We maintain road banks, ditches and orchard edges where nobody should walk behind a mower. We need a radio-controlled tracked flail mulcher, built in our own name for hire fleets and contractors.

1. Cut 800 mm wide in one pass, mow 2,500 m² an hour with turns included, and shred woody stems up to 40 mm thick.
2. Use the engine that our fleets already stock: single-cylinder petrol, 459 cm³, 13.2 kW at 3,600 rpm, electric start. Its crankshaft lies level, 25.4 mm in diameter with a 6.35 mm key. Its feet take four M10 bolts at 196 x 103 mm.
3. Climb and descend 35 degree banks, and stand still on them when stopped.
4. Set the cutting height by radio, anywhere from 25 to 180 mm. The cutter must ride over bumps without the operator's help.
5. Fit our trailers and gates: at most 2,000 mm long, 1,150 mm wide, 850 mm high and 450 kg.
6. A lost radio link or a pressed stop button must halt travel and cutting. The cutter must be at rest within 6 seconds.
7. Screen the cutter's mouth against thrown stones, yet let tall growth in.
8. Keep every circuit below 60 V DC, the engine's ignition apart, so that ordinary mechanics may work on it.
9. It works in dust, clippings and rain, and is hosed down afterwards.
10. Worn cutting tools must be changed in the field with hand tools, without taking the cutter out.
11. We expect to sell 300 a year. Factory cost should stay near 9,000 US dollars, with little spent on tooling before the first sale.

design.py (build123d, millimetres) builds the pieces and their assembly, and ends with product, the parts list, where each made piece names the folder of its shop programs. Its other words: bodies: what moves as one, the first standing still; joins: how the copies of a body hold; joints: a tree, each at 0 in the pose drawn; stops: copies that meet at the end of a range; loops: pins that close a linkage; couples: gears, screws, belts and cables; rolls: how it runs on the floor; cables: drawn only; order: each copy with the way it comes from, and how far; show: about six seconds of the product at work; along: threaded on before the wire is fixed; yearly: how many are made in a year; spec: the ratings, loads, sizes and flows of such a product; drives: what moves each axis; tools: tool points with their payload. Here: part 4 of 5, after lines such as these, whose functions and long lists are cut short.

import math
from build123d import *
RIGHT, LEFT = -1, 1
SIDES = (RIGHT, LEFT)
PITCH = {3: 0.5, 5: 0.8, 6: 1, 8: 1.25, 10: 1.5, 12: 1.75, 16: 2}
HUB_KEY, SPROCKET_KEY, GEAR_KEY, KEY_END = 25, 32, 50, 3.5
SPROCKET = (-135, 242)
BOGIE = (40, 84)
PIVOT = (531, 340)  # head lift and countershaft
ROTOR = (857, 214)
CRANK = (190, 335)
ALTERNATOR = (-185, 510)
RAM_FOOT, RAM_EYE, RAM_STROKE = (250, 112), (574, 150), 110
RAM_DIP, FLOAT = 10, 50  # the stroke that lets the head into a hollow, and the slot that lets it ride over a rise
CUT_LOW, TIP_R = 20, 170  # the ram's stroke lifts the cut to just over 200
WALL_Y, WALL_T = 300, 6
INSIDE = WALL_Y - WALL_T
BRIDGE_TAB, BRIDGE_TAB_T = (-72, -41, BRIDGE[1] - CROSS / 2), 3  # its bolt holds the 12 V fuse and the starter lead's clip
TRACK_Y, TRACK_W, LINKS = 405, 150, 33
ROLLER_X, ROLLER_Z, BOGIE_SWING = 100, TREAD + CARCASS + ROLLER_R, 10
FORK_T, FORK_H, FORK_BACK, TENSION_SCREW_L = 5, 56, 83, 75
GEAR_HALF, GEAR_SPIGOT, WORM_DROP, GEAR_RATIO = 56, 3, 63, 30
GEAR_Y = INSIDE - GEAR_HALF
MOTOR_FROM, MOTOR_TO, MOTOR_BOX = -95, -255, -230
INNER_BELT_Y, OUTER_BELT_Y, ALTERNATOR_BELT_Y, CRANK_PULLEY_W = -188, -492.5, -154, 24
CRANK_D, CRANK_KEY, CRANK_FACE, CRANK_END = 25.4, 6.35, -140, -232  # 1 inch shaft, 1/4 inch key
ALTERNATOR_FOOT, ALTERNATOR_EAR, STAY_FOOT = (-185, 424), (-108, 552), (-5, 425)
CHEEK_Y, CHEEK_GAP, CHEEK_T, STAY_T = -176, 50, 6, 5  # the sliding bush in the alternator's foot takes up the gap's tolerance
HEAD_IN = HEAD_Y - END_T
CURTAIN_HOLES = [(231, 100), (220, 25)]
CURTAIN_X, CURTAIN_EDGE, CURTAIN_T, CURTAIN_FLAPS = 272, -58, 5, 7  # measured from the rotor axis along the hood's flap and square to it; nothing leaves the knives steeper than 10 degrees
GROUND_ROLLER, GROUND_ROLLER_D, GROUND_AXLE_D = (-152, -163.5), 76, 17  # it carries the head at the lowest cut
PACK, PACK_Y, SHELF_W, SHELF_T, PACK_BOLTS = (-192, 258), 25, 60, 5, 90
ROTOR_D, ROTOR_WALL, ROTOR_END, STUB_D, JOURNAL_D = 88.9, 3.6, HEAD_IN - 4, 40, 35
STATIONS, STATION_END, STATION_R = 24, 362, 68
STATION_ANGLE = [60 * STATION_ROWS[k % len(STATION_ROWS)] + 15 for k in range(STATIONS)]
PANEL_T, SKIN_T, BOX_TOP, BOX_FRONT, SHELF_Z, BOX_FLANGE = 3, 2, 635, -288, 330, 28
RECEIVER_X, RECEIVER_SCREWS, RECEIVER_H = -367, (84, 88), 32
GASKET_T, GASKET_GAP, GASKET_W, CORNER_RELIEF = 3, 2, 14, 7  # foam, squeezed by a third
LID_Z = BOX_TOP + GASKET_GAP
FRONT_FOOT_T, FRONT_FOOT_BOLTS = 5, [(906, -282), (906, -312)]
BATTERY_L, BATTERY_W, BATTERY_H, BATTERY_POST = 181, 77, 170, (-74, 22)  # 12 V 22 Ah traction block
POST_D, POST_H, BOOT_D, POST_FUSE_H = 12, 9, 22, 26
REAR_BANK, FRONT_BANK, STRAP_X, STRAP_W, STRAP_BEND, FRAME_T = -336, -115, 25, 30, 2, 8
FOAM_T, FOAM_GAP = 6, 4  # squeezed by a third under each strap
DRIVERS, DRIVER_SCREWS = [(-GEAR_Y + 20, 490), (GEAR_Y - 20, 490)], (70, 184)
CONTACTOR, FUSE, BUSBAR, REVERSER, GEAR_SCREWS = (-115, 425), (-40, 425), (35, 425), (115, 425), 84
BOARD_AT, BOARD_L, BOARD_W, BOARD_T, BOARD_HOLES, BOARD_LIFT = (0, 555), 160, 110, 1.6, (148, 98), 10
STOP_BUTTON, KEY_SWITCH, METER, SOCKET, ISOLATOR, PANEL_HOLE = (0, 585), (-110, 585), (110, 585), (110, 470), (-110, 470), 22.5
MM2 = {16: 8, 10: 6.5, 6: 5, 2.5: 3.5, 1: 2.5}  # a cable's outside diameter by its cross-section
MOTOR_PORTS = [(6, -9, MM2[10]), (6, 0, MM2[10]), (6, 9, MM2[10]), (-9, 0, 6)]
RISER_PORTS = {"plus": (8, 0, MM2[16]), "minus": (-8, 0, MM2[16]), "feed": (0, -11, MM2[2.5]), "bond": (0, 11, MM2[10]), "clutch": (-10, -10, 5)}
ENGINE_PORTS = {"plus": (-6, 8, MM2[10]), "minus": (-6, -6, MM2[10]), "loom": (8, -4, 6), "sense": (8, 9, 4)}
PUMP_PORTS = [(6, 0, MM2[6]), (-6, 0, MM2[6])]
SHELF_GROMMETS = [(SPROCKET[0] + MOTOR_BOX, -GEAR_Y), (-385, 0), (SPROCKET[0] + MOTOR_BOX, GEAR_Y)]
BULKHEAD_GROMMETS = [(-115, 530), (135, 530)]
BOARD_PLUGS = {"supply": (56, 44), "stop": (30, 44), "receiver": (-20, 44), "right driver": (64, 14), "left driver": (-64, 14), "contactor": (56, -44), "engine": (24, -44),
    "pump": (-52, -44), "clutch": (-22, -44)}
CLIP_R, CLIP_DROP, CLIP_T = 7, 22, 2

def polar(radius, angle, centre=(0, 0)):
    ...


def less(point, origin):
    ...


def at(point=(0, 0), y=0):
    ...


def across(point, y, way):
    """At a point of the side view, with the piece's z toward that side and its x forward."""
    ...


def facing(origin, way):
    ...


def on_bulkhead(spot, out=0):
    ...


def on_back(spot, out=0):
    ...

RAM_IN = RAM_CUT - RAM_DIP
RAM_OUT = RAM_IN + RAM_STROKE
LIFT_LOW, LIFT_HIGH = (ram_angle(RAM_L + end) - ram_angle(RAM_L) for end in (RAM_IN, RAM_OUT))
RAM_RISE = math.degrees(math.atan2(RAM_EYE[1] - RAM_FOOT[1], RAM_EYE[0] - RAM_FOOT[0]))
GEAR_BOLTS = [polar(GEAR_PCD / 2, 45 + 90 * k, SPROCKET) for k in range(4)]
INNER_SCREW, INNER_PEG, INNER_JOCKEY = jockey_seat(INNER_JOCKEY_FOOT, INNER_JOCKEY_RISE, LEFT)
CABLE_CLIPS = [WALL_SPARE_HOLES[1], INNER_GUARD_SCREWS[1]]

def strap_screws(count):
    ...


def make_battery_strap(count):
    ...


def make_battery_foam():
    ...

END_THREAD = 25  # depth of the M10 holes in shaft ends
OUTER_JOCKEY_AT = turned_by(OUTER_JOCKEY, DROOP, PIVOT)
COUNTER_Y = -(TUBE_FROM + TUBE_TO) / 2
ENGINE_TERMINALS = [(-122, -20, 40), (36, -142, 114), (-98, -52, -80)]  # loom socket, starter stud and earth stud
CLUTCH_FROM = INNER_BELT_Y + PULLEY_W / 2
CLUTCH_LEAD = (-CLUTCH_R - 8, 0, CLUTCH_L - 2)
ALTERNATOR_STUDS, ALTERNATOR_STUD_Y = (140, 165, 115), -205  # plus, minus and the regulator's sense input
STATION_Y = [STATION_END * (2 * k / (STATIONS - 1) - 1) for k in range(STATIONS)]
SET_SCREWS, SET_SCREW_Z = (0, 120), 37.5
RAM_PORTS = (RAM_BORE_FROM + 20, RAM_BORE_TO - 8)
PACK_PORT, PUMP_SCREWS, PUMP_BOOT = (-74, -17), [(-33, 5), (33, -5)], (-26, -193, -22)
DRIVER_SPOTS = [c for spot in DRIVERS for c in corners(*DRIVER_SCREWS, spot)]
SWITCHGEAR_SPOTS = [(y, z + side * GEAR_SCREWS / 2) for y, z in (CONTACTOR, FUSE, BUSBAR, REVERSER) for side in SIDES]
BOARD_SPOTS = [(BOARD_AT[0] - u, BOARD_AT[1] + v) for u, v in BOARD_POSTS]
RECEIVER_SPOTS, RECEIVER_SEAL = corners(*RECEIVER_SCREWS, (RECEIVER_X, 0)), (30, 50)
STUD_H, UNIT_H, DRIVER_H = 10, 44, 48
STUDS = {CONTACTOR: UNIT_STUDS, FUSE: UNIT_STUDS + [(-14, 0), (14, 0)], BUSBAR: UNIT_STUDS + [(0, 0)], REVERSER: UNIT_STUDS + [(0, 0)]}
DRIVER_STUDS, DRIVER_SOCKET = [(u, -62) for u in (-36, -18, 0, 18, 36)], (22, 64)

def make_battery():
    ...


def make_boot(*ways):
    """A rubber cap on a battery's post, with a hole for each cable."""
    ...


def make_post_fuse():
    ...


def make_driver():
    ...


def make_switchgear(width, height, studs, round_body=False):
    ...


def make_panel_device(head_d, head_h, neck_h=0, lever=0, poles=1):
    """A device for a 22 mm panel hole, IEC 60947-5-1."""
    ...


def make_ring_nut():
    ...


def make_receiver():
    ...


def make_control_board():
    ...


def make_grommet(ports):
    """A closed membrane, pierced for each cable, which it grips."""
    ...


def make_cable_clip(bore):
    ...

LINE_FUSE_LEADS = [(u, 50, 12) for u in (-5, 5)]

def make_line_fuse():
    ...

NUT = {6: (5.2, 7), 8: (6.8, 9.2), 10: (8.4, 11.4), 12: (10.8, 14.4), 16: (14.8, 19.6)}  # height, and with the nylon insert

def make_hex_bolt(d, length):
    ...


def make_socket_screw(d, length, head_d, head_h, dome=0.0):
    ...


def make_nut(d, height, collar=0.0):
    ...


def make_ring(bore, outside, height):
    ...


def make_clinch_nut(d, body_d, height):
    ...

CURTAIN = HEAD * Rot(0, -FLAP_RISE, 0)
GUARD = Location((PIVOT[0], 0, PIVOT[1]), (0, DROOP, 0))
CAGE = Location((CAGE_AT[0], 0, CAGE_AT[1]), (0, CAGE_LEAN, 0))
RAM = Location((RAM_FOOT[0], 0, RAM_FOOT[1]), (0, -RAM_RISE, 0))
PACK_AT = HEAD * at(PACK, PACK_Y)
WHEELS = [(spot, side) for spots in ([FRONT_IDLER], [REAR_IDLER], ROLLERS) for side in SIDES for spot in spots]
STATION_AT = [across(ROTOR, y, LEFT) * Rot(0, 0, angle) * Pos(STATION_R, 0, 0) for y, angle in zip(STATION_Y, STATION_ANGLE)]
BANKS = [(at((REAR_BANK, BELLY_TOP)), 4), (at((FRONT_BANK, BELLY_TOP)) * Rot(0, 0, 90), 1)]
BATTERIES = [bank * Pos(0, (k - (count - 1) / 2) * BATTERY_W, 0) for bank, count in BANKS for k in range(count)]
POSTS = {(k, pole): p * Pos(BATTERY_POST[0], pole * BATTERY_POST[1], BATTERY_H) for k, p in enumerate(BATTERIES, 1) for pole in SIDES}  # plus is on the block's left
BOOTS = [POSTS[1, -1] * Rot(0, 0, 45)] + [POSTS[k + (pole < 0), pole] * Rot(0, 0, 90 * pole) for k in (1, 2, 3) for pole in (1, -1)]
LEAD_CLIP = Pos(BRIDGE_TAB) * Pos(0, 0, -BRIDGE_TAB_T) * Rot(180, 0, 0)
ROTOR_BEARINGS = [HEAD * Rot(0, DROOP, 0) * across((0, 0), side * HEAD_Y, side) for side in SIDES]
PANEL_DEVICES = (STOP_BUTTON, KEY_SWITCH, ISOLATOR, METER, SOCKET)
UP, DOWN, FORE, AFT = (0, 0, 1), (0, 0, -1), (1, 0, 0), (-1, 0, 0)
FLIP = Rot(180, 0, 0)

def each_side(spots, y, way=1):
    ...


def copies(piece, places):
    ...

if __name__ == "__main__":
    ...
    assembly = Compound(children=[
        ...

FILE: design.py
        *copies(make_hex_bolt(8, 20), [CAGE * p for p in each_side(FRONT_FOOT_BOLTS, WALL_Y + FRONT_FOOT_T)]),  # Front foot bolt
        *copies(make_battery(), BATTERIES),  # Battery
        *copies(make_boot(1), BOOTS),  # Post boot
        *copies(make_boot(1, -1), [POSTS[5, pole] for pole in SIDES]),  # Twin boot
        POSTS[4, 1] * make_post_fuse(),  # Post fuse-1
        *copies(make_battery_foam(), [p * Pos(STRAP_X, 0, BATTERY_H + FOAM_GAP) for p in BATTERIES]),  # Battery foam
        BANKS[0][0] * make_battery_strap(4),  # Rear battery strap-1
        BANKS[1][0] * make_battery_strap(1),  # Front battery strap-1
        *copies(make_hex_bolt(6, 8), [bank * Pos(x, y, FRAME_T + SKIN_T) for bank, count in BANKS for x, y in strap_screws(count)]),  # Strap screw
        *copies(make_driver(), [on_bulkhead(spot) for spot in DRIVERS]),  # Motor driver
        on_bulkhead(CONTACTOR) * make_switchgear(60, UNIT_H, STUDS[CONTACTOR], True),  # Main contactor-1
        on_bulkhead(FUSE) * make_switchgear(44, UNIT_H, STUDS[FUSE]),  # Fuse holder-1
        on_bulkhead(BUSBAR) * make_switchgear(46, UNIT_H, STUDS[BUSBAR]),  # Minus busbar-1
        on_bulkhead(REVERSER) * make_switchgear(64, UNIT_H, STUDS[REVERSER]),  # Pump contactor-1
        *copies(make_clinch_nut(5, 8.7, 2), [facing((BOX_FRONT, y, z), FORE) for y, z in DRIVER_SPOTS + SWITCHGEAR_SPOTS]
                + [facing((x, y, LID_Z), DOWN) for x, y in RECEIVER_SPOTS]),  # Clinch nut M5
        *copies(make_socket_screw(5, 10, 8.5, 5), [on_bulkhead(spot, 4) for spot in DRIVER_SPOTS + SWITCHGEAR_SPOTS]),  # Unit screw
        *copies(make_ring(3, 4.2, BOARD_LIFT + SKIN_T), [on_bulkhead(spot, -SKIN_T) for spot in BOARD_SPOTS]),  # Standoff
        on_bulkhead(BOARD_AT, BOARD_LIFT) * make_control_board(),  # Control board-1
        *copies(make_socket_screw(3, 6, 5.6, 2.4, 1.2), [on_bulkhead(spot, BOARD_LIFT + BOARD_T) for spot in BOARD_SPOTS]),  # Board screw
        at((RECEIVER_X, LID_Z + SKIN_T)) * make_receiver(),  # Receiver-1
        at((RECEIVER_X, LID_Z + SKIN_T)) * make_ring(*RECEIVER_SEAL, GASKET_T),  # Receiver seal-1
        *copies(make_socket_screw(5, 40, 8.5, 5), [Pos(x, y, LID_Z + SKIN_T + RECEIVER_H) for x, y in RECEIVER_SPOTS]),  # Receiver screw
        on_back(STOP_BUTTON) * make_panel_device(40, 12, 10),  # Stop button-1
        on_back(KEY_SWITCH) * make_panel_device(26, 8, lever=20),  # Key switch-1
        on_back(ISOLATOR) * make_panel_device(44, 10, lever=52, poles=2),  # Isolator-1
        on_back(METER) * make_panel_device(36, 5),  # Voltmeter-1
        on_back(SOCKET) * make_panel_device(28, 9),  # Charging socket-1
        *copies(make_ring_nut(), [on_back(spot, -SKIN_T) * FLIP for spot in PANEL_DEVICES]),  # Ring nut
        *copies(make_grommet(MOTOR_PORTS), [Pos(x, y, SHELF_Z) for x, y in SHELF_GROMMETS[::2]]),  # Grommet
        Pos(*SHELF_GROMMETS[1], SHELF_Z) * make_grommet(RISER_PORTS.values()),  # Riser grommet-1
        on_bulkhead(BULKHEAD_GROMMETS[0], -SKIN_T) * make_grommet([(-y, z, d) for y, z, d in ENGINE_PORTS.values()]),  # Engine grommet-1
        on_bulkhead(BULKHEAD_GROMMETS[1], -SKIN_T) * make_grommet(PUMP_PORTS),  # Pump grommet-1
        *copies(make_cable_clip(10.4), [across(spot, INSIDE, RIGHT) for spot in CABLE_CLIPS]),  # Cable clip
        LEAD_CLIP * make_cable_clip(8.2),  # Starter lead clip-1
        Pos(BRIDGE_TAB) * make_line_fuse(),  # Line fuse-1
        *copies(make_hex_bolt(6, 16), [across(spot, WALL_Y, LEFT) for spot in CABLE_CLIPS] + [Pos(BRIDGE_TAB) * Pos(0, 0, CLIP_T)]),  # Clip bolt
        *copies(make_nut(6, *NUT[6]), [p * Pos(0, 0, CLIP_T) for p in [across(spot, INSIDE, RIGHT) for spot in CABLE_CLIPS] + [LEAD_CLIP]]),  # Clip nut
    ])


def names(piece, *numbers):
    return [f"{piece}-{k}" for k in numbers]


def run(piece, first, count):
    return names(piece, *range(first, first + count))


def made(material, finish, *pieces):
    return {p: {"folder": p.lower().replace(" ", "_"), "material": material, "finish": finish} for p in pieces}


def unit(name, **parts):
    """The parts of a bought unit: finish, material, grams and, if it has any, threads."""
    return {part.replace("_", " "): dict(zip(("finish", "material", "grams", "threads"), words), bought=name) for part, words in parts.items()}


def tapped(d, start, end, male=False, pitch=None):
    return {"male": male, "d": d, "pitch": pitch or PITCH[d], "from": start, "to": end}


def standard(name, *pieces, **words):
    return {p: {"bought": name, **words} for p in pieces}


ORANGE, BLACK, ZINC, STEEL, ALLOY, PLASTIC, RUBBER = "#e8470e paint", "black paint", "zinc steel", "steel", "aluminium", "black plastic", "black rubber"
S235, S355, DC01, C45, FREE_CUTTING, IRON = "mild steel S235", "structural steel S355", "steel DC01", "steel C45", "free-cutting steel 11SMnPb30", "cast iron"
PANEL_THREAD = [tapped(22, (0, 0, 0), (0, 0, -14), True, 1.5)]
PIECES = {
    **made(S235, ORANGE, "Wall", "Belly", "Cross tube", "Deck", "Foot lug", "Jockey post", "Bridge tab", "Alternator cheek", "Rear battery frame", "Front battery frame",
           "Partition", "Pivot cheek", "Pivot web", "Clutch stop"),
    **made(S355, BLACK, "Outer beam", "Inner beam", "Stub", "Pad", "Rotor tube", "Drive stub", "Idle stub", "End disc", "Inner disc", "Rotor lug"),
    **made(S355, ORANGE, "Skid web", "Skid shoe"),
    **made(IRON, "dark grey paint", "Front idler", "Rear idler", "Roller", "Crank pulley", "Inner pulley", "Outer pulley", "Rotor pulley"),
    **made(IRON, BLACK, "Drive housing", "Countershaft tube", "Trunnion"),
    **made(C45, ZINC, "Idler axle", "Roller axle", "Bogie pin", "Ram pin", "Drive shaft", "Countershaft", "Sprocket hub"),
    **made(FREE_CUTTING, ZINC, "Idler spacer", "Roller spacer", "Pulley spacer", "Pillar"),
    **made(S235, ZINC, "Rocker", "End washer", "Wrap ring"),
    **made(S355, ZINC, "Fork"),
    **made("wear steel 450 HB", BLACK, "Sprocket"),
    **made(DC01, ORANGE, "Right side plate", "Left side plate", "Guard face", "Guard rim"),
    **made(S355, ORANGE, "Hood", "Right end plate", "Left end plate", "Wear strip", "Flap", "Arm"),
    **made(S235, ORANGE, "Backbone", "Arm boss", "Eye lug", "Pack shelf"),
    **made(S355, BLACK, "Curtain plate"),
    **made(S235, BLACK, "Curtain clamp"),
    **made("rubber NR", RUBBER, "Curtain"),
    **made("foam", RUBBER, "Lid gasket"),
    **made("phosphor bronze", "bronze", "Pivot bush"),
    **made(C45, "blackened steel", "Knife"),
    **made("case-hardening steel 16MnCr5", "blackened steel", "Knife bush"),
    **made(DC01, BLACK, "Inner guard", "Guard back", "Right panel", "Left panel", "Bulkhead", "Back panel", "Lid", "Cowl", "Cowl cheek", "Rear battery strap",
           "Front battery strap", "Battery hatch"),
    **made(S235, BLACK, "Stay", "Cage loop", "Cage bar", "Side rail", "Bumper", "Right rear foot", "Left rear foot", "Foot cap", "Right front foot", "Left front foot"),
    **made("FR4", "green", "Control board"),
    **unit("single-cylinder petrol motor 459 cm3, 13.2 kW at 3600 rpm, 12 V starter and 10 A charging coil, electronic throttle, automatic choke, oil switch",
           Crankcase=("dark grey paint", ALLOY, 17500),
           Crankshaft=(STEEL, STEEL, 9500, [tapped(10, (0, CRANK_END + 0.5, 0), (0, CRANK_END + END_THREAD + 3, 0))]), Fan_cover=(BLACK, STEEL, 1800),
           Fuel_tank=("#26282b paint", STEEL, 1900),
           Muffler=("#2b2c2e paint", STEEL, 2600), Air_cleaner=(PLASTIC, "PP", 1100), Valve_cover=("dark grey paint", STEEL, 300), Starter=(STEEL, STEEL, 1300)),
    **unit("electromagnetic clutch with spring brake, 12 V 4 A, 25.4 bore, 10 PK grooves on 120, 110 N m, braking 8 N m", Clutch_hub=(STEEL, STEEL, 1100),
           Clutch_drum=(ZINC, STEEL, 1700), Clutch_field=(ZINC, STEEL, 1500)),
    **unit("alternator 56 V 60 A, its regulator limiting the battery's current by a shunt, with PK pulley and sliding foot bush", Alternator_body=(ALLOY, ALLOY, 3400,
           [tapped(8, (ALTERNATOR_EAR[0] - ALTERNATOR[0], CHEEK_Y - STAY_T, ALTERNATOR_EAR[1] - ALTERNATOR[1]),
           (ALTERNATOR_EAR[0] - ALTERNATOR[0], CHEEK_Y - STAY_T - 24, ALTERNATOR_EAR[1] - ALTERNATOR[1]))]), Alternator_cap=(PLASTIC, "PA6", 200),
           Alternator_rotor=(STEEL, STEEL, 2400)),
    **unit(f"worm gearbox 063, {GEAR_RATIO}:1, with fan-cooled brushless motor 48 V 2200 W 4200 rpm, Hall and temperature sensors and spring brake 4 N m",
           Gear_case=(ALLOY, ALLOY, 3800, [tapped(8, (x, side * GEAR_HALF, z), (x, side * (GEAR_HALF - 18), z)) for side in SIDES
               for x, z in (less(b, SPROCKET) for b in GEAR_BOLTS)]),
           Worm_wheel=("bronze", "bronze", 1900), Motor_stator=(BLACK, ALLOY, 4100), Motor_rotor=(STEEL, STEEL, 2300), Motor_brake=(BLACK, STEEL, 900)),
    **unit("hydraulic power pack with reversible motor 48 V 500 W 3000 rpm, gear pump 1.1 l/min, relief valves 60 bar and lock valves",
           Pump_block=(ALLOY, ALLOY, 1200), Pump_motor=("#3a3c3e paint", STEEL, 1600), Pump_rotor=(STEEL, STEEL, 1000), Oil_tank=("#3a3c3e paint", STEEL, 900)),
    **unit(f"hydraulic cylinder 40/20 x {RAM_STROKE}, eyes 16, with rod wiper", Ram_barrel=(BLACK, STEEL, 1900), Ram_rod=("chrome", STEEL, 700)),
    **unit("rubber track 150 x 60 x 33, steel cords and cores", Track=(RUBBER, "rubber NR", 9000)),
    # Ten ribs carry 23 kW on the clutch's pulley; the engine's 13.2 kW with a flail's factor of 1.4 ask 18.5
    **unit("ribbed belt 10 PK 1135", Engine_belt=(RUBBER, "rubber EPDM", 230)),
    **unit("ribbed belt 10 PK 1150", Rotor_belt=(RUBBER, "rubber EPDM", 230)),
    **unit("ribbed belt 6 PK 1130", Alternator_belt=(RUBBER, "rubber EPDM", 135)),
    **unit("automatic belt tensioner, spring 22 N m, arm 70, flat wheel 76 x 44 on sealed ball bearings", Jockey_wheel=(ZINC, STEEL, 400), Jockey_arm=(ALLOY, ALLOY, 600)),
    **unit("steel conveyor roller 76 x 2 x 822 with sealed ball bearings, axle 17 tapped M10", Ground_roller=(BLACK, STEEL, 3500),
           Ground_roller_axle=(STEEL, STEEL, 1500, [tapped(10, (0, 0, side * HEAD_IN), (0, 0, side * (HEAD_IN - END_THREAD))) for side in SIDES])),
    **unit("flange ball bearing unit UCF207, sealed", Flange_bearing=(BLACK, IRON, 1150),
           Bearing_insert=(STEEL, STEEL, 330, [tapped(8, (*polar(JOURNAL_D / 2, a), SET_SCREW_Z), (*polar(23.5, a), SET_SCREW_Z)) for a in SET_SCREWS])),
    **unit("ball bearing 6206-2RS, 30 x 62 x 16", Counter_bearing_outer=(STEEL, STEEL, 135), Counter_bearing_inner=(STEEL, STEEL, 65)),
    **standard("BEARING 6204", "Wheel bearing outer", "Wheel bearing inner"),
    **standard("BEARING 6205", "Drive bearing outer", "Drive bearing inner"),
    **unit("shaft seal DIN 3760 AS 26 x 47 x 5, with dust lip", Wheel_seal=(RUBBER, "rubber NBR", 12)),
    **unit("shaft seal DIN 3760 AS 40 x 52 x 7, with dust lip", Drive_seal=(RUBBER, "rubber NBR", 10)),
    **unit("pack of shim rings DIN 988, 80 x 100, 0.1 to 2 thick", Pivot_shim=(STEEL, STEEL, 80)),
    **unit("flanged plain bush 25 x 28 x 11.5, PTFE lined", Bogie_bush=("bronze", "bronze", 16)),
    **unit("circlip DIN 472, 52 x 2", Circlip=("blackened steel", "spring steel", 8)),

    **unit("circlip DIN 471, 80 x 2.5", Pivot_clip=("blackened steel", "spring steel", 27)),
    **unit(f"parallel key DIN 6885 A 8 x 7 x {GEAR_KEY}", Gearbox_key=(STEEL, STEEL, 21)),
    **unit(f"parallel key DIN 6885 A 8 x 7 x {SPROCKET_KEY}", Sprocket_key=(STEEL, STEEL, 13)),
    **unit(f"parallel key DIN 6885 A 8 x 7 x {HUB_KEY}", Hub_key=(STEEL, STEEL, 10)),
    **unit("grease nipple DIN 71412 A M6", Grease_nipple=(ZINC, STEEL, 3, [tapped(6, (0, 0, 0), (0, 0, -5.5), True)])),
    **standard("weld nut DIN 929 M10", "Jockey nut", "Skid nut", finish=ORANGE, material=STEEL, grams=10, threads=[tapped(10, (0, 0, -1), (0, 0, 8))]),
    **standard("weld nut DIN 929 M8", "Panel nut", "Beam nut", finish=BLACK, material=STEEL, grams=5, threads=[tapped(8, (0, 0, -1), (0, 0, 6.5))]),
    **standard("weld nut DIN 929 M8", "Weld nut", finish=ORANGE, material=STEEL, grams=5, threads=[tapped(8, (0, 0, -1), (0, 0, 6.5))]),
    **unit("weld stud ISO 13918 RD M10 x 30", Pad_stud=(STEEL, STEEL, 18, [tapped(10, (0, 0, 30), (0, 0, 3), True)])),
    **unit(f"threaded rod DIN 976 M12 x {TENSION_SCREW_L}, class 4.8", Tension_screw=(ZINC, STEEL, 55, [tapped(12, (0, 0, TENSION_SCREW_L), (0, 0, FORK_T), True)])),
    **unit("sealed lead-acid traction battery 12 V 22 Ah", Battery=("dark grey plastic", "ABS", 6800)),
    **unit("rubber boot for a battery post, one cable", Post_boot=(RUBBER, "rubber EPDM", 5)),
    **unit("rubber boot for a battery post, two cables", Twin_boot=(RUBBER, "rubber EPDM", 5)),
    **unit("battery post clamp with fuse 150 A 58 V, under an insulating cap", Post_fuse=("red plastic", "PA6", 60)),
    **unit(f"self-adhesive EPDM foam strip {CORNER_RELIEF} x {CORNER_RELIEF}", Corner_seal=(RUBBER, "foam", 1)),
    **unit(f"self-adhesive EPDM foam washer 30 x 50 x {GASKET_T}", Receiver_seal=(RUBBER, "foam", 1)),
    **unit(f"self-adhesive EPDM foam strip {STRAP_W} x {FOAM_T}", Battery_foam=(RUBBER, "foam", 3)),
    **unit("brushless motor driver 48 V 100 A, with battery current limit, Hall and temperature inputs and brake output", Motor_driver=(ALLOY, ALLOY, 900)),
    **unit("contactor 48 V 150 A, coil 12 V", Main_contactor=(PLASTIC, "PA6", 350)),
    **unit("fuse holder with bolt-down fuses 125 A and 80 A and blade fuses 20 A and 10 A, 58 V", Fuse_holder=(PLASTIC, "PA6", 160)),
    **unit("splash-proof blade fuse holder with fixing tab, 15 A 32 V", Line_fuse=(PLASTIC, "PA6", 25)),
    **unit("busbar 150 A with four studs and a shunt at the battery's", Minus_busbar=(PLASTIC, "PA6", 140)),
    **unit("reversing contactor 48 V 50 A, coils 12 V", Pump_contactor=(PLASTIC, "PA6", 400)),
    **unit("radio receiver 2.4 GHz, 8 channels, 5 V, fail-safe, in a sealed case", Receiver=("dark grey plastic", "ASA", 250)),
    **unit("emergency stop button 22 mm, latching, normally closed, 10 A", Stop_button=("red plastic", "PA6", 60, PANEL_THREAD)),
    **unit("key switch 22 mm, 12 V 15 A", Key_switch=("chrome", "zinc", 60, PANEL_THREAD)),
    **unit("two-pole battery isolator switch, 48 V 150 A and 12 V 20 A", Isolator=("red plastic", "PA6", 120, PANEL_THREAD)),
    **unit("panel voltmeter 22 mm, 0 to 100 V", Voltmeter=(PLASTIC, "PC", 20, PANEL_THREAD)),
    **unit("charging socket 22 mm, 60 V 10 A, fused, with cap", Charging_socket=(PLASTIC, "PA6", 30, PANEL_THREAD)),
    **unit("lock nut M22 x 1.5", Ring_nut=(ZINC, "brass", 9, [tapped(22, (0, 0, 0), (0, 0, 6), pitch=1.5)])),
    **standard("membrane grommet 44 for 2 mm sheet, IP65", "Grommet", "Riser grommet", "Engine grommet", "Pump grommet", finish=RUBBER, material="rubber EPDM", grams=10),
    **unit("rubber-lined P-clip DIN 3016, 10 x 15", Cable_clip=(ZINC, STEEL, 8)),
    **unit("rubber-lined P-clip DIN 3016, 8 x 15", Starter_lead_clip=(ZINC, STEEL, 7)),
    # Bolts are of class 8.8, those of the knives 10.9. Every screw of M6 and over that has no lock nut goes in with medium-strength thread locker.
    **standard("ISO4017 M6x16", "Clip bolt"),
    **standard("ISO7040 M6", "Clip nut", "Curtain nut"),
    **standard("ISO4017 M10x16", "Pad bolt"),
    **standard("ISO4017 M10x20", "Skid bolt"),
    **standard("ISO4017 M10x25", "End screw", "Roller bolt", "Pillar bolt"),
    **standard("ISO4017 M10x45", "Engine bolt"),
    **standard("ISO4017 M10x80", "Alternator bolt"),
    **standard("ISO4017 M12x30", "Bearing bolt"),
    **standard("ISO4017 M12x40", "Knife bolt"),
    **standard("ISO4762 M10x45", "Jockey bolt"),
    **standard("ISO4017 M8x16", "Rear foot bolt"),
    **standard("ISO4017 M8x20", "Front foot bolt"),
    **standard("ISO4017 M8x25", "Ear bolt", "Stay bolt"),
    **standard("ISO4017 M6x8", "Strap screw"),
    **standard("ISO4762 M8x16", "Side plate screw", finish="blackened steel"),
    **standard("ISO4762 M6x16", "Pivot screw", finish="blackened steel"),
    **standard("ISO4762 M8x20", "Panel screw", finish="blackened steel"),
    **standard("ISO4762 M8x25", "Pack screw", finish="blackened steel"),
    **standard("ISO4762 M8x30", "Gearbox screw"),
    **standard("ISO4762 M10x20", "Guard screw", finish="blackened steel"),
    **standard("ISO4762 M10x25", "Sprocket screw"),
    **standard("ISO4762 M6x12", "Cover screw", finish="blackened steel"),
    **standard("ISO4762 M5x10", "Unit screw"),
    **standard("ISO4762 M5x40", "Receiver screw", finish="blackened steel"),
    **standard("ISO7380 M6x12", "Back screw", finish="blackened steel"),
    **standard("ISO7380 M6x16", "Inner guard screw", finish="blackened steel"),
    **standard("ISO7380 M6x20", "Curtain screw", finish="blackened steel"),
    **standard("ISO7380 M10x20", "Cheek screw"),
    **standard("ISO7045 M3x6", "Board screw"),
    **standard("ISO4026 M8x6", "Set screw"),
    **standard("ISO7040 M8", "Stay nut"),
    **standard("ISO7040 M10", "Alternator nut", "Engine nut", "Pad nut", "Cheek nut"),
    **standard("ISO7040 M12", "Knife nut", "Tension nut"),
    **standard("ISO7040 M16", "Axle nut", finish=ZINC),
    **standard("ISO7089 M16", "Axle washer", finish=ZINC),
    **standard("ISO7089 M10", "Guard washer", finish="blackened steel"),
    **standard("ISO7089 M10", "Skid washer", "Pad washer"),
    **standard("ISO7089 M8", "Ear washer"),
    **standard("ISO7089 M8", "Side plate washer", finish="blackened steel"),
    **standard("DIN6799 12", "Pin clip"),
    **standard("CLINCH M6", "Clinch nut M6"),
    **standard("CLINCH M5", "Clinch nut M5"),
    **standard("STANDOFF M3x12", "Standoff"),
}

# Bodies, joins and joints

SIDE_NAMES = {1: "right", 2: "left"}
WHEEL_NAMES = [f"{s} {w}" for w in ("front idler", "rear idler") for s in SIDE_NAMES.values()] + [f"{s} {w} roller" for s in SIDE_NAMES.values() for w in ("rear", "front")]
WHEEL_COPIES = run("Front idler", 1, 2) + run("Rear idler", 1, 2) + run("Roller", 1, 4)
AXLE_COPIES = run("Idler axle", 1, 4) + run("Roller axle", 1, 4)
SPACER_COPIES = run("Idler spacer", 1, 8) + run("Roller spacer", 1, 8)
ENGINE = ["Crankcase-1", "Crankshaft-1", "Fan cover-1", "Fuel tank-1", "Muffler-1", "Air cleaner-1", "Valve cover-1", "Starter-1"]
POWER_PACK = ["Pump block-1", "Pump motor-1", "Oil tank-1"]
SWITCHGEAR = ["Main contactor-1", "Fuse holder-1", "Minus busbar-1", "Pump contactor-1"]
PANEL_COPIES = ["Stop button-1", "Key switch-1", "Isolator-1", "Voltmeter-1", "Charging socket-1"]


def pair(piece, k):
    return run(piece, 2 * k - 1, 2)


def each(k, *pieces):
    return [f"{piece}-{k}" for piece in pieces]


BODIES = {
    "frame": ["Belly-1"],
    **{f"{s} sprocket": each(k, "Sprocket", "Sprocket hub", "Drive shaft", "Worm wheel", "Drive bearing inner", "Gearbox key", "Sprocket key", "End washer", "End screw")
       + run("Sprocket screw", 5 * k - 4, 5) for k, s in SIDE_NAMES.items()},
    **{f"{s} motor": each(k, "Motor rotor") for k, s in SIDE_NAMES.items()},
    **{f"{s} bogie": each(k, "Bogie pin") + pair("Rocker", k) + pair("Roller axle", k) + run("Roller spacer", 4 * k - 3, 4) + run("Wheel bearing inner", 4 * k + 5, 4)
       + [c for piece in ("Axle washer", "Axle nut") for c in run(piece, 4 * k + 5, 4) + pair(piece, 8 + k)] for k, s in SIDE_NAMES.items()},
    **{name: [wheel] + pair("Wheel bearing outer", k) + pair("Wheel seal", k) for k, (name, wheel) in enumerate(zip(WHEEL_NAMES, WHEEL_COPIES), 1)},
    "crank": each(1, "Crankshaft", "Crank pulley", "Clutch hub", "Clutch drum") + each(3, "End washer", "End screw"),
    "alternator": ["Alternator rotor-1"],
    "countershaft": each(1, "Countershaft", "Inner pulley", "Outer pulley") + pair("Counter bearing inner", 1) + pair("Pulley spacer", 1) + pair("Hub key", 1)
    + names("End washer", 4, 5) + names("End screw", 4, 5),
    "inner jockey": ["Jockey wheel-1"],
    "head": each(1, "Hood", "Right end plate", "Left end plate", "Wear strip", "Flap", "Backbone", "Pack shelf", "Ground roller axle", "Guard back", "Guard face",
        "Guard rim", "Rotor belt", "Curtain plate", "Curtain", "Curtain clamp") + POWER_PACK
    + [c for piece in ("Arm", "Arm boss", "Pivot bush", "Grease nipple", "Eye lug", "Pack screw", "Skid web", "Skid shoe", "Roller bolt", "Flange bearing", "Pillar", "Pillar bolt",
        "Guard washer", "Guard screw", "Wrap ring") for c in pair(piece, 1)]
    + run("Skid bolt", 1, 4) + run("Skid washer", 1, 4) + run("Skid nut", 1, 4) + run("Bearing bolt", 1, 8) + pair("Weld nut", 3) + run("Cheek screw", 1, 4) + run("Cheek nut", 1, 4)
    + run("Curtain screw", 1, CURTAIN_FLAPS) + run("Curtain nut", 1, CURTAIN_FLAPS) + each(2, "Jockey arm", "Jockey bolt", "Jockey nut") + ["Clinch nut M6-15", "Cover screw-7"],
    "float": each(2, "Ram pin", "Pin clip"),
    "pump": ["Pump rotor-1"],
    "outer jockey": ["Jockey wheel-2"],
    "ground roller": ["Ground roller-1"],
    "rotor": each(1, "Rotor tube", "Drive stub", "Idle stub", "Rotor pulley") + pair("End disc", 1) + pair("Inner disc", 1) + pair("Bearing insert", 1) + run("Set screw", 1, 4)
    + run("Rotor lug", 1, 2 * STATIONS) + [c for piece in ("Knife bush", "Knife bolt", "Knife nut") for c in run(piece, 1, STATIONS)] + ["Hub key-3", "End washer-6", "End screw-6"],
    **{f"knife {k}": [knife] for k, knife in enumerate(run("Knife", 1, 2 * STATIONS), 1)},
    "ram barrel": ["Ram barrel-1"],
    "ram rod": ["Ram rod-1"],
}


def joined(how, base, others):
    return [[other, base, how] for other in others]


# Welds are MIG fillets, stitched on long seams; the nuts are projection welded, and the rotor's inner discs plug welded through its tube.
JOINS = [
    *[j for wall in pair("Wall", 1) for j in joined("weld", wall, ["Belly-1", "Deck-1", "Partition-1", *run("Cross tube", 1, 3)])],
    *[j for k in (1, 2) for j in joined("weld", f"Wall-{k}", pair("Weld nut", k) + pair("Pad stud", k))],
    *joined("weld", "Belly-1", each(1, "Rear battery frame", "Front battery frame", "Partition") + pair("Cross tube", 1)),
    *joined("weld", "Cross tube-2", pair("Foot lug", 1)),
    *joined("weld", "Cross tube-3", pair("Alternator cheek", 1) + ["Bridge tab-1"]),
    *joined("weld", "Deck-1", each(1, "Jockey post", "Clutch stop", "Partition", "Pivot cheek", "Pivot web")),
    *joined("weld", "Pivot web-1", each(1, "Wall", "Pivot cheek")),
    ["Jockey nut-1", "Jockey post-1", "weld"],
    ["Jockey nut-2", "Right end plate-1", "weld"],
    *[j for k in range(1, 5) for j in joined("weld", f"Stub-{k}", each((k + 1) // 2, "Inner beam", "Outer beam") + each(k, "Pad"))],
    *[j for k, wheel in enumerate(WHEEL_COPIES, 1) for j in joined("press", wheel, pair("Wheel bearing outer", k) + pair("Wheel seal", k))],
    *[[f"Bogie bush-{k}", beam, "press"] for k, beam in enumerate(("Outer beam-1", "Inner beam-1", "Inner beam-2", "Outer beam-2"), 1)],
    *[[*each(k, a, b), how] for k in (1, 2) for a, b, how in (("Drive bearing outer", "Drive housing", "press"), ("Drive bearing inner", "Drive shaft", "press"),
                                                              ("Circlip", "Drive housing", "snap"), ("Pin clip", "Ram pin", "snap"),
                                                              ("Drive seal", "Drive housing", "press"), ("Tension screw", "Fork", "weld"),
                                                              ("Arm boss", "Arm", "weld"), ("Pivot bush", "Arm boss", "press"), ("Skid shoe", "Skid web", "weld"))],
    *[j for k in (1, 2) for j in joined("weld", f"Skid web-{k}", pair("Skid nut", k)) + joined("weld", f"Outer beam-{k}", run("Beam nut", 4 * k - 3, 4))],
    ["Counter bearing outer-1", "Countershaft tube-1", "press"],
    ["Counter bearing outer-2", "Countershaft tube-1", "glue"],
    ["Pivot clip-1", "Countershaft tube-1", "snap"],
    *joined("press", "Countershaft-1", pair("Counter bearing inner", 1)),
    *[j for plate in each(1, "Right end plate", "Left end plate") for j in joined("weld", plate, each(1, "Hood", "Wear strip", "Backbone", "Flap"))],
    *joined("weld", "Hood-1", pair("Arm", 1) + each(1, "Pack shelf", "Backbone", "Wear strip", "Flap")),
    *joined("weld", "Pack shelf-1", pair("Weld nut", 3)),
    *joined("weld", "Backbone-1", pair("Arm", 1) + pair("Eye lug", 1)),
    *[j for k, stub in enumerate(each(1, "Drive stub", "Idle stub"), 1) for j in joined("weld", stub, each(k, "End disc", "Inner disc"))],
    *joined("weld", "Rotor tube-1", pair("End disc", 1) + pair("Inner disc", 1) + run("Rotor lug", 1, 2 * STATIONS)),
    ["Guard rim-1", "Guard face-1", "weld"],
    ["Cowl cheek-1", "Cowl-1", "weld"],
    *[j for k, panel in enumerate(each(1, "Right panel", "Left panel")) for j in joined("weld", panel, ["Bulkhead-1", *run("Panel nut", 6 * k + 1, 6)])],
    *[j for k, s in SIDE_NAMES.items() for j in joined("weld", f"Cage loop-{k}",
        each(1, "Cage bar", "Bumper", f"{s.title()} rear foot", f"{s.title()} front foot") + each(k, "Side rail"))],
    *[[f"Foot cap-{k}", f"{s.title()} rear foot-1", "weld"] for k, s in SIDE_NAMES.items()],
    *joined("press", "Back panel-1", run("Clinch nut M6", 1, 8) + run("Clinch nut M6", 16, 4)),
    *joined("press", "Bulkhead-1", run("Clinch nut M6", 9, 2) + run("Clinch nut M5", 1, 16) + run("Standoff", 1, 6)),
    *joined("press", "Cowl-1", run("Clinch nut M6", 11, 2)),
    *joined("press", "Inner guard-1", run("Clinch nut M6", 13, 2)),
    ["Clinch nut M6-15", "Guard rim-1", "press"],
    *joined("press", "Lid-1", run("Clinch nut M5", 17, 4)),
    *joined("snap", "Bulkhead-1", pair("Grommet", 1) + each(1, "Riser grommet", "Engine grommet", "Pump grommet")),
    *joined("glue", "Lid-1", each(1, "Lid gasket", "Receiver seal")),
    *joined("glue", "Back panel-1", pair("Corner seal", 1)),
    *joined("glue", "Rear battery strap-1", run("Battery foam", 1, 4)),
    ["Battery foam-5", "Front battery strap-1", "glue"],
    *[[f"Post boot-{k}", f"Battery-{(k + 1) // 2}", "press"] for k in range(1, len(BOOTS) + 1)],
    *joined("press", "Battery-5", pair("Twin boot", 1)),
    ["Post fuse-1", "Battery-4", "clamp"],
]


def point(spot, y=0):
    return [spot[0], y, spot[1]]


def hinge(name, on, spot, y=0, **words):
    """Positive turns roll forward."""
    return {"name": name, "type": "hinge", "on": on, "moves": name, "at": point(spot, y), "axis": [0, 1, 0], **words}


RAM_WAY = point(polar(1, RAM_RISE))
JOINTS = [
    *[hinge(f"{s} sprocket", "frame", SPROCKET, side * TRACK_Y) for side, s in zip(SIDES, SIDE_NAMES.values())],
    *[hinge(f"{s} motor", "frame", (SPROCKET[0] + MOTOR_FROM, SPROCKET[1] - WORM_DROP), side * GEAR_Y, axis=[1, 0, 0]) for side, s in zip(SIDES, SIDE_NAMES.values())],
    *[hinge(f"{s} bogie", "frame", BOGIE, side * TRACK_Y, range=[-BOGIE_SWING, BOGIE_SWING], holds_by="load") for side, s in zip(SIDES, SIDE_NAMES.values())],
    *[hinge(name, f"{name.split()[0]} bogie" if "roller" in name else "frame", spot, side * TRACK_Y) for name, (spot, side) in zip(WHEEL_NAMES, WHEELS)],
    hinge("crank", "frame", CRANK),
    hinge("alternator", "frame", ALTERNATOR, ALTERNATOR_BELT_Y),
    hinge("countershaft", "frame", PIVOT, COUNTER_Y),
    hinge("inner jockey", "frame", INNER_JOCKEY, INNER_BELT_Y),
    hinge("head", "frame", PIVOT, axis=[0, -1, 0], range=[LIFT_LOW, LIFT_HIGH], after={"float.slide": 0}),
    hinge("pump", "head", (ROTOR[0] + PACK[0], ROTOR[1] + PACK[1])),
    hinge("outer jockey", "head", OUTER_JOCKEY_AT, OUTER_BELT_Y),
    hinge("ground roller", "head", less(ROTOR, less((0, 0), GROUND_ROLLER))),
    hinge("rotor", "head", ROTOR),
    *[hinge(f"knife {2 * k - j}", "rotor", (p.position.X, p.position.Z), p.position.Y, slack=True, holds_by="load") for k, p in enumerate(STATION_AT, 1) for j in (1, 0)],
    # The head's weight lays the slots' front ends on the ram's pin; where the ground lifts the roller, the pin runs back in them
    {"name": "float", "type": "turn-slide", "on": "head", "moves": "float", "at": point(RAM_EYE), "axis": list(AFT), "about": [0, 1, 0], "range": {"slide": [0, FLOAT]},
     "holds_by": "load", "after": {"ram": 0}},
    hinge("ram barrel", "frame", RAM_FOOT),
    {"name": "ram", "type": "slide", "on": "ram barrel", "moves": "ram rod", "at": point(RAM_EYE), "axis": RAM_WAY, "range": [RAM_IN, RAM_OUT], "after": {"float.slide": 0}},
]
COUPLES = [
    *[{"follows": f"{s} motor", "drive": f"{s} sprocket", "ratio": GEAR_RATIO, "between": each(k, "Motor rotor", "Worm wheel"), "unit": True} for k, s in SIDE_NAMES.items()],
    *[{"follows": name, "drive": f"{name.split()[0]} sprocket", "between": [wheel, f"Sprocket-{SIDES.index(side) + 1}"], "belt": f"Track-{SIDES.index(side) + 1}"}
        for name, wheel, (_, side) in zip(WHEEL_NAMES, WHEEL_COPIES, WHEELS)],
    {"follows": "alternator", "drive": "crank", "between": ["Alternator rotor-1", "Crank pulley-1"], "belt": "Alternator belt-1"},
    {"follows": "countershaft", "drive": "crank", "between": ["Inner pulley-1", "Clutch drum-1"], "belt": "Engine belt-1"},
    {"follows": "inner jockey", "drive": "crank", "between": ["Jockey wheel-1", "Clutch drum-1"], "belt": "Engine belt-1", "crossed": True},
    {"follows": "rotor", "drive": "countershaft", "between": ["Rotor pulley-1", "Outer pulley-1"], "belt": "Rotor belt-1"},
    {"follows": "outer jockey", "drive": "countershaft", "between": ["Jockey wheel-2", "Outer pulley-1"], "belt": "Rotor belt-1", "crossed": True},
]

# Order of assembly


def put(what, way=UP, travel=150):
    return {"put": [what] if isinstance(what, str) else what, "from": list(way), "travel": travel}


def lead(what, *moves):
    return {"put": [what] if isinstance(what, str) else what, "path": [list(move) for move in moves]}


def group(name, first, *steps):
    return {"group": name, "steps": [{"put": [first] if isinstance(first, str) else first}, *steps]}


def wound(*belts):
    return [{"put": [belt], "in_place": "wound"} for belt in belts]


def out(side):
    return 0, side, 0


def both_ways(what, travel):
    """Pairs that go onto an axle from the right and from the left."""
    return [put(what[k::2], out(way), travel) for k, way in enumerate(SIDES)]


def bearing(piece, k):
    return each(k, f"{piece} outer", f"{piece} inner")


def shaft_end(k, side):
    return [put(f"End washer-{k}", out(side), 30), put(f"End screw-{k}", out(side), 40)]


def way_of(place, axis=(0, 0, 1)):
    return tuple((place * Pos(axis)).position - place.position)


def wheel_group(k):
    return group(WHEEL_NAMES[k - 1], WHEEL_COPIES[k - 1], put(bearing("Wheel bearing", 2 * k - 1), out(RIGHT), 30), put(AXLE_COPIES[k - 1], out(LEFT), 200),
                 put(bearing("Wheel bearing", 2 * k), out(LEFT), 80), *both_ways(pair("Wheel seal", k), 70), *both_ways(SPACER_COPIES[2 * k - 2:2 * k], 70))


def track_unit(k, side):
    s, ends = SIDE_NAMES[k], pair("{}", k) + pair("{}", 2 + k) + run("{}", 4 * k + 5, 4) + pair("{}", 8 + k)
    return [
        *[wheel_group(w) for w in (k, 2 + k, 3 + 2 * k, 4 + 2 * k)],
        group(f"{s} fork", f"Fork-{k}", put(f"Tension screw-{k}", AFT, 30), put(f"Tension nut-{k}", AFT, 70)),
        group(f"{s} outer beam", f"Outer beam-{k}", put(run("Beam nut", 4 * k - 3, 4), out(-side), 20)),
        group(f"{s} track frame", f"Inner beam-{k}", put(pair("Stub", k), out(-side), 160), put(f"@{s} outer beam", out(side), 40), put(pair("Pad", k), out(-side), 40)),
        group(f"{s} track unit", f"@{s} track frame", *both_ways(pair("Bogie bush", k), 70), put(f"Bogie pin-{k}", out(side), 200), put(f"@{s} fork", FORE, 220),
              put(f"@{s} front idler", FORE, 180),
              put(f"@{s} rear idler", AFT, 150), put(f"@{s} rear roller", DOWN, 100), put(f"@{s} front roller", DOWN, 100), put(f"Rocker-{3 * k - 2}", out(side), 50),
              lead(f"Rocker-{k + 1}", (0, -35 * side, 0), (0, 0, -100)),
              *both_ways([c.format("Axle washer") for c in ends], 32), *both_ways([c.format("Axle nut") for c in ends], 26)),
        put(f"@{s} track unit", out(side), 100),
        put(pair("Pad washer", k), out(side), 200), put(pair("Pad nut", k), out(side), 200), lead(pair("Pad bolt", 2 * k - 1), (0, -40 * side, 0), (0, 0, 450)),
        put(pair("Pad bolt", 2 * k), out(-side), 40),
    ]


def track_drive(k, side):
    s = SIDE_NAMES[k]
    return [
        lead(each(k, "Gear case", "Worm wheel", "Motor stator", "Motor rotor", "Motor brake"), (0, -16 * side, 0), (-450, 0, 0)),
        group(f"{s} drive shaft", f"Drive shaft-{k}", put(bearing("Drive bearing", k), out(side), 70), put(each(k, "Gearbox key", "Sprocket key"), FORE, 20)),
        group(f"{s} final drive", f"Drive housing-{k}", put(f"@{s} drive shaft", out(side), 220), put(f"Circlip-{k}", out(side), 60),
              put(f"Drive seal-{k}", out(side), 60)),
        put(f"@{s} final drive", out(side), 320),
        put(run("Gearbox screw", 4 * k - 3, 4), out(side), 200),
        put(f"Sprocket hub-{k}", out(side), 130),
        lead(f"Sprocket-{k}", (0, 17 * side, 0), (0, 0, 250)),
        put(run("Sprocket screw", 5 * k - 4, 5), out(side), 100),
        *shaft_end(k, side),
    ]


def head_end(k, side):
    return [
        put(each(k, "Flange bearing", "Bearing insert"), out(side), 100),
        put(run("Bearing bolt", 4 * k - 3, 4), out(side), 80),
        *[put(f"Set screw-{2 * k - 1 + j}", way_of(ROTOR_BEARINGS[k - 1], (*polar(1, a), 0)), 30) for j, a in enumerate(SET_SCREWS)],
        group(f"{SIDE_NAMES[k]} skid", f"Skid web-{k}", put(f"Skid shoe-{k}", DOWN, 60), put(pair("Skid nut", k), out(-side), 20)),
        put(f"@{SIDE_NAMES[k]} skid", DOWN, 200),
        put(pair("Skid washer", k), out(side), 20),
        put(pair("Skid bolt", k), out(side), 40),
        put(f"Roller bolt-{k}", out(side), 40),
        put(pair("Cheek screw", k), out(side), 40),
        *[lead(nut, (0, -25 * side, 0), (TIP_R + 25 - x, 0, 0), (0, 0, -350)) for nut, (x, _) in zip(pair("Cheek nut", k), CURTAIN_HOLES)],
    ]


def jockey(k, side):
    return [put(each(k, "Jockey arm", "Jockey wheel"), out(side), 120), put(f"Jockey bolt-{k}", out(side), 80)]


RADIAL = [way_of(p, (1, 0, 0)) for p in STATION_AT]
ROWS = [[k for k, angle in enumerate(STATION_ANGLE, 1) if angle == row] for row in sorted(set(STATION_ANGLE))]
BOTH = list(enumerate(SIDES, 1))
CAGE_DOWN, GUARD_DOWN, GUARD_UP = way_of(CAGE, DOWN), way_of(GUARD, DOWN), way_of(GUARD)
ORDER = [
    group("jockey post", "Jockey post-1", put("Jockey nut-1", out(RIGHT), 20)),
    group("deck", "Deck-1", put("@jockey post"), put("Clutch stop-1"), put("Pivot cheek-1"), put("Pivot web-1")),
    *[group(f"{SIDE_NAMES[k]} wall", f"Wall-{k}", put(pair("Weld nut", k), out(-side), 20), put(pair("Pad stud", k), out(side), 20)) for k, side in BOTH],
    group("chassis", "Belly-1", put(each(1, "Rear battery frame", "Front battery frame", "Partition")), put(pair("Cross tube", 1)), put(pair("Foot lug", 1), FORE, 40),
          put("@deck"), *[put(f"@{SIDE_NAMES[k]} wall", out(side)) for k, side in BOTH], put("Cross tube-3"), put(pair("Alternator cheek", 1)), put("Bridge tab-1", DOWN, 30)),
    {"put": ["@chassis"]},
    *[step for k, side in BOTH for step in track_unit(k, side) + track_drive(k, side)],
    lead("Battery-5", (0, 0, 12), (102, 0, 0), (0, 0, 400)),
    group("front strap", "Front battery strap-1", put("Battery foam-5", DOWN, 200)),
    lead("@front strap", (0, 0, 12), (0, 100, 0), (0, 0, 20), (-180, 0, 0), (0, 0, 400)),
    *[put(f"Battery-{k}", UP, 300) for k in range(1, 5)],
    group("rear strap", "Rear battery strap-1", put(run("Battery foam", 1, 4), DOWN, 200)),
    put("@rear strap", UP, 350),
    put(run("Strap screw", 1, 4), UP, 200),
    put(run("Post boot", 1, len(BOOTS)) + pair("Twin boot", 1) + ["Post fuse-1"], UP, 40),
    put("Line fuse-1"), put("Clip bolt-3"), put("Starter lead clip-1", DOWN, 30), put("Clip nut-3", DOWN, 30),
    *[group(f"{s} panel", f"{s.title()} panel-1", put(run("Panel nut", 6 * k - 5, 6), out(-SIDES[k - 1]), 20)) for k, s in SIDE_NAMES.items()],
    group("box shell", "Bulkhead-1", put("@right panel", out(RIGHT), 50), put("@left panel", out(LEFT), 50)),
    group("rear housing", "@box shell", put(run("Clinch nut M5", 1, 16) + run("Standoff", 1, 6), FORE, 30), put(run("Clinch nut M6", 9, 2), DOWN, 20),
          put(pair("Grommet", 1) + ["Riser grommet-1"], UP, 30), put(each(1, "Engine grommet", "Pump grommet"), AFT, 30),
          put(pair("Motor driver", 1) + SWITCHGEAR + ["Control board-1"], AFT, 200), put(run("Unit screw", 1, 16) + run("Board screw", 1, 6), AFT, 200)),
    put("@rear housing", UP, 350),
    *[step for k, side in BOTH for step in (put(run("Panel screw", 4 * k - 3, 4), out(side), 30), *wound(f"Track-{k}"), put(f"{SIDE_NAMES[k].title()} side plate-1", out(side), 60),
          put(run("Side plate washer", 4 * k - 3, 4), out(side), 20), put(run("Side plate screw", 4 * k - 3, 4), out(side), 40))],
    *[group(f"{s} stub", stub, put(f"Inner disc-{k}", out(-side), 40), put(f"End disc-{k}", out(side), 120))
          for (k, side), s, stub in zip(BOTH, SIDE_NAMES.values(), each(1, "Drive stub", "Idle stub"))],
    group("rotor body", "Rotor tube-1", put("@right stub", out(RIGHT), 90), put("@left stub", out(LEFT), 90),
          *[put([c for k in row for c in pair("Rotor lug", k)], RADIAL[row[0] - 1], 40) for row in ROWS]),
    *[group(f"flail {k}", f"Knife bush-{k}", put(f"Knife-{2 * k - 1}", out(LEFT), 20), put(f"Knife-{2 * k}", out(RIGHT), 20)) for k in range(1, STATIONS + 1)],
    group("rotor", "@rotor body", *[put(f"@flail {k}", RADIAL[k - 1], 60) for k in range(1, STATIONS + 1)],
          *[lead(names(piece, *half), (0, -side * y, 0), way_of(STATION_AT[row[0] - 1], (*polar(150, 30), 0))) for piece, y in (("Knife bolt", 42), ("Knife nut", -21))
            for row in ROWS for side in SIDES for half in [[k for k in row if side * STATION_Y[k - 1] > 0]]]),
    group("curtain", "Curtain plate-1", put("Curtain-1", FORE, 20), put("Curtain clamp-1", FORE, 20), put(run("Curtain screw", 1, CURTAIN_FLAPS), way_of(CURTAIN, FORE), 30),
          put(run("Curtain nut", 1, CURTAIN_FLAPS), way_of(CURTAIN, AFT), 30)),
    *[group(f"{s} arm", f"Arm-{k}", put(f"Arm boss-{k}", out(-side), 40)) for (k, side), s in zip(BOTH, SIDE_NAMES.values())],
    group("shelf", "Pack shelf-1", put(pair("Weld nut", 3), DOWN, 60)),
    group("drive end", "Right end plate-1", put("Jockey nut-2", out(LEFT), 20)),
    group("head shell", "Hood-1", put("Backbone-1", AFT, 60), put("Wear strip-1", DOWN, 60), put("@drive end", out(RIGHT), 40), put("Left end plate-1", out(LEFT), 40),
          put("Flap-1", UP, 100),
          put("@right arm", (-1, 0, 1), 200), put("@left arm", (-1, 0, 1), 200), put(pair("Eye lug", 1), AFT, 60), put("@shelf", UP, 120)),
    group("head", "@head shell", *[put(f"Pivot bush-{k}", out(side), 45) for k, side in BOTH], put(pair("Grease nipple", 1), AFT, 30),
          put(["@rotor", *pair("Wrap ring", 1)], GUARD_DOWN, 420),  # the rings hang on the tube's ends as it goes in
          put(each(1, "Ground roller", "Ground roller axle"), DOWN, 120), put("@curtain", FORE, 100), *[step for k, side in BOTH for step in head_end(k, side)],
          put(POWER_PACK + ["Pump rotor-1"]), put(pair("Pack screw", 1))),
    put("@head", FORE, 250),
    put(run("Pivot shim", 1, 3)), put("Pivot clip-1"),  # the circlip is spread over the tube as it comes through the arm
    group("countershaft", "Countershaft-1", put(bearing("Counter bearing", 1), out(LEFT), 80)),
    group("pivot tube", "Countershaft tube-1", put("@countershaft", out(LEFT), 320), put(bearing("Counter bearing", 2), out(RIGHT), 80)),
    put("@pivot tube", out(RIGHT), 330),
    put("Trunnion-1", out(LEFT), 200),
    *[put(run("Pivot screw", 8 * k - 7, 8), out(side), 200) for k, side in BOTH],
    put("Pulley spacer-1", out(LEFT), 60), put("Hub key-1", FORE, 25), put("Inner pulley-1", out(LEFT), 60), *shaft_end(4, LEFT),
    *jockey(1, LEFT),
    put(pair("Clip bolt", 1), out(LEFT), 30), put(pair("Cable clip", 1), out(RIGHT), 30), put(pair("Clip nut", 1), out(RIGHT), 30),
    group("inner guard", "Inner guard-1", put(run("Clinch nut M6", 13, 2), out(LEFT), 20)),
    put("@inner guard", UP, 200), put(pair("Inner guard screw", 1), out(RIGHT), 40),
    group("engine", ENGINE, put("Crank pulley-1", out(RIGHT), 140), put(each(1, "Clutch hub", "Clutch drum", "Clutch field"), out(RIGHT), 120), *shaft_end(3, RIGHT)),
    put("@engine", UP, 400),
    put(run("Engine bolt", 1, 4), DOWN, 150),
    lead(pair("Engine nut", 1), (0, 0, 22), (-100, 0, 0), (0, 0, 500)), lead(pair("Engine nut", 2), (0, 0, 22), (130, 0, 0), (0, 0, -300)),
    put(["Ram barrel-1", "Ram rod-1"], DOWN, 90),
    put(pair("Ram pin", 1), out(RIGHT), 65), put("Pin clip-1", FORE, 40), put("Pin clip-2", AFT, 40),
    put(each(1, "Alternator body", "Alternator cap", "Alternator rotor"), UP, 260),
    lead("Alternator bolt-1", (0, 125, 0), (0, 0, 300)), lead("Alternator nut-1", (0, -30, 0), (120, 0, 0), (0, 0, 300)),
    put("Stay-1"), put("Ear washer-1", out(LEFT), 20), put("Ear bolt-1", out(LEFT), 40), put("Stay bolt-1", out(LEFT), 40), lead("Stay nut-1", (0, -18, 0), (0, 0, 30), (-40, 0, 200)),
    *wound("Alternator belt-1", "Engine belt-1"),
    *[group(f"{s} rear foot", f"{s.title()} rear foot-1", put(f"Foot cap-{k}", FORE, 20)) for k, s in SIDE_NAMES.items()],
    *[group(f"{s} loop", f"Cage loop-{k}", put(f"Side rail-{k}", CAGE_DOWN, 130)) for k, s in SIDE_NAMES.items()],
    group("cage", "@right loop", put("Cage bar-1", out(LEFT), 60), put("@left loop", out(LEFT), 80), put("Bumper-1", CAGE_DOWN, 110),
          *[put(foot, CAGE_DOWN, 80) for s in SIDE_NAMES.values() for foot in (f"@{s} rear foot", f"{s.title()} front foot-1")]),
    put("@cage", UP, 450),
    *[put(pair("Rear foot bolt", k) + pair("Front foot bolt", k), out(side), 100) for k, side in BOTH],
    put("Guard back-1", out(RIGHT), 120), put(pair("Pillar", 1), out(RIGHT), 40),
    lead("Pillar bolt-1", (0, 35, 0), (0, 0, -165), (70, 25, 0), (0, 0, -150)), lead("Pillar bolt-2", (0, 35, 0), (0, 0, -150), (0, 25, 0), (0, 0, -150)),
    put("Pulley spacer-2", out(RIGHT), 60), put(names("Hub key", 2, 3), FORE, 25), put(each(1, "Outer pulley", "Rotor pulley"), out(RIGHT), 70), *shaft_end(5, RIGHT),
    *shaft_end(6, RIGHT),
    *jockey(2, RIGHT),
    *wound("Rotor belt-1"),
    group("belt guard", "Guard rim-1", put("Guard face-1", out(RIGHT), 20), put("Clinch nut M6-15", GUARD_DOWN, 20)),
    put("@belt guard", out(RIGHT), 120), put(pair("Guard washer", 1), out(RIGHT), 20), put(pair("Guard screw", 1), out(RIGHT), 40), put("Cover screw-7", GUARD_UP, 40),
    group("cowl", "Cowl-1", put("Cowl cheek-1", out(RIGHT), 20), put(run("Clinch nut M6", 11, 2), FORE, 20)),
    put("@cowl", UP, 260), put(run("Cover screw", 5, 2), AFT, 200),
    group("back panel", "Back panel-1", put(run("Clinch nut M6", 1, 3), out(LEFT), 20), put(run("Clinch nut M6", 4, 3), out(RIGHT), 20), put(run("Clinch nut M6", 7, 2), DOWN, 20),
          put(run("Clinch nut M6", 16, 4), FORE, 20), put(pair("Corner seal", 1), UP, 20)),
    lead("@back panel", (-31, 0, 0), (0, 0, 650)),
    *[put(run("Back screw", 3 * k - 2, 3), out(side), 16) for k, side in BOTH],
    put("Battery hatch-1", AFT, 40), put(run("Back screw", 7, 4), AFT, 30),
    put(PANEL_COPIES, AFT, 120), put(run("Ring nut", 1, 5), FORE, 45),
    group("lid", "Lid-1", put(run("Clinch nut M5", 17, 4), DOWN, 20), put("Lid gasket-1", DOWN, 30), put("Receiver seal-1"), put("Receiver-1"), put(run("Receiver screw", 1, 4))),
    put("@lid"), put(run("Cover screw", 1, 4)),
]

# Cables and hoses

RED, BLUE = "red plastic", "blue plastic"
PLUG_H, POWER_PLUG_H = dict.fromkeys(("receiver", "right driver", "left driver"), 6.9), 11.9
CABLE_BEND, HOSE_D = 3.6, 12  # bends, in diameters; hose SAE 100R7, 1/4 inch


def cable(d, finish, *route):
    """A cable round the corners of its route; a body's name carries the corners that follow it."""
    body, spots = "frame", []
    for item in route:
        body, spots = (item, spots) if isinstance(item, str) else (body, spots + [(body, Vector(item))])
    ways, r = [(b - a).normalized() for (_, a), (_, b) in zip(spots, spots[1:])], CABLE_BEND * d
    through = [(*spots[0], ways[0])]
    for (body, spot), a, b in zip(spots[1:], ways, ways[1:]):
        half = math.radians(a.get_angle(b)) / 2
        through += [(body, spot - a * r * math.tan(half), a), (body, spot + (b - a).normalized() * (r / math.cos(half) - r), (a + b).normalized()),
            (body, spot + b * r * math.tan(half), b)]
    return {"d": d, "finish": finish, "through": [[body, list(spot), list(way)] for body, spot, way in through + [(*spots[-1], ways[-1])]]}


def spot_on(place, *where):
    return (place * Pos(*where)).position


def post(battery, pole, way, reach=POST_D / 2):
    """A point that lies so far this way from a battery's post."""
    return spot_on(POSTS[battery, pole], 0, 0, POST_H / 2) + Vector(way).normalized() * reach


def stud(switchgear, k, aside=None):
    return spot_on(on_bulkhead(switchgear), *STUDS[switchgear][k], UNIT_H + STUD_H) + (Vector(aside) * 4.5 + (4, 0, 0) if aside else (0, 0, 0))


def driver_stud(side, k):
    """Counted from the middle of the machine: plus, minus and three phases."""
    return spot_on(on_bulkhead(DRIVERS[SIDES.index(side)]), *DRIVER_STUDS[::-side][k], DRIVER_H + STUD_H)


def driver_socket(side, outer):
    return spot_on(on_bulkhead(DRIVERS[SIDES.index(side)]), -side * outer * DRIVER_SOCKET[0], DRIVER_SOCKET[1], DRIVER_H + STUD_H)


def terminal(device, side, second_pole=False):
    return spot_on(on_back(device), *((0, 8 * side) if second_pole else (-6 * side, 0)), -42)


def plug(name, pin=0):
    return spot_on(on_bulkhead(BOARD_AT, BOARD_LIFT), BOARD_PLUGS[name][0] + pin * 2.54, BOARD_PLUGS[name][1], BOARD_T + PLUG_H.get(name, POWER_PLUG_H))


def loop_at(x, *ends):
    """Corners that lie straight behind these ends, in the plane at x."""
    return [(x, Vector(end).Y, Vector(end).Z) for end in ends]


def link(d, finish, start, x, end):
    return cable(d, finish, start, *loop_at(x, start, end), end)


def above(spot, z):
    return Vector(spot).X, Vector(spot).Y, z


def riser(port, low=SHELF_Z - 40, high=SHELF_Z + 30):
    """Up through the middle grommet of the shelf."""
    return [(SHELF_GROMMETS[1][0] + RISER_PORTS[port][0], RISER_PORTS[port][1], z) for z in (low, high)]


def wall_port(k, dy, dz, _):
    return BOX_FRONT, BULKHEAD_GROMMETS[k][0] + dy, BULKHEAD_GROMMETS[k][1] + dz

def motor_cables(side):
    x, y, top = SPROCKET[0] + MOTOR_BOX, side * GEAR_Y, SPROCKET[1] - WORM_DROP + 74
    phases = [((x + u, y + side * v, top), driver_stud(side, 2 + k) + (5, 0, -4.5)) for k, (u, v, _) in enumerate(MOTOR_PORTS[:3])]
    signal = x + MOTOR_PORTS[3][0]
    return [*[cable(MM2[10], BLUE, a, above(a, SHELF_Z + 20), above(b, b.Z - 25), b) for a, b in phases],
            cable(6, RUBBER, (signal, y, top), (signal, y, driver_socket(side, 1).Z - 60), *loop_at(signal, driver_socket(side, 1)), driver_socket(side, 1)),
            link(5, RUBBER, plug("right driver" if side == RIGHT else "left driver"), -372, driver_socket(side, -1))]


def pump_lead(k):
    step = -2.55 * SIDES[k]
    end = spot_on(PACK_AT, *PUMP_BOOT) + (0, 0, step)
    port, clips = wall_port(1, *PUMP_PORTS[k]), [(x + u, INSIDE - CLIP_R, z - CLIP_DROP + step) for x, z in CABLE_CLIPS for u in (-24, 24)]
    return cable(MM2[6], RUBBER, stud(REVERSER, 2 + k), *loop_at(-364, stud(REVERSER, 2 + k), port), *loop_at(-220, port), *clips, (PIVOT[0] + 12, 170, PIVOT[1] + step),
                 (PIVOT[0] + 12, 90, PIVOT[1] + step),
                 "head", (PIVOT[0] + 26 - step, -40, PIVOT[1] + 14 + step), (594 - 2 * step, -100, 436 + step), (598 - 2 * step, end.Y, end.Z), end)


def hose(k):
    start, end = spot_on(PACK_AT, PACK_PORT[0] + 8, 16 * SIDES[k], PACK_PORT[1] - 8.5), spot_on(RAM, RAM_PORTS[1 - k], 38, 0)
    return cable(HOSE_D, RUBBER, "head", start, above(start, 370), "ram barrel", (500, 100 + 20 * k, 170), end + (0, 62 + 20 * k, 0), end)


PLUS, MINUS = 1, -1
ALTERNATOR_LEADS = [Vector(point(polar(73, a, ALTERNATOR), ALTERNATOR_STUD_Y + 4)) for a in ALTERNATOR_STUDS]
FUSE_IN, FUSE_OUT = (Vector(BRIDGE_TAB) + spot for spot in LINE_FUSE_LEADS)
IN_LEAD_CLIP = spot_on(LEAD_CLIP, 0, -CLIP_DROP, CLIP_R)
ENGINE_SOCKET, STARTER_STUD, EARTH_STUD = (spot_on(at(CRANK), *spot) for spot in ENGINE_TERMINALS)

CHARGE_PLUS, CHARGE_MINUS, LOOM, SENSE = (wall_port(0, *port) for port in ENGINE_PORTS.values())
CLUTCH_SOCKET, STRING_PLUS = spot_on(across(CRANK, CLUTCH_FROM, RIGHT), *CLUTCH_LEAD), spot_on(POSTS[4, PLUS], 0, -13, POST_FUSE_H - 8)
POST_Z = post(1, MINUS, FORE).Z
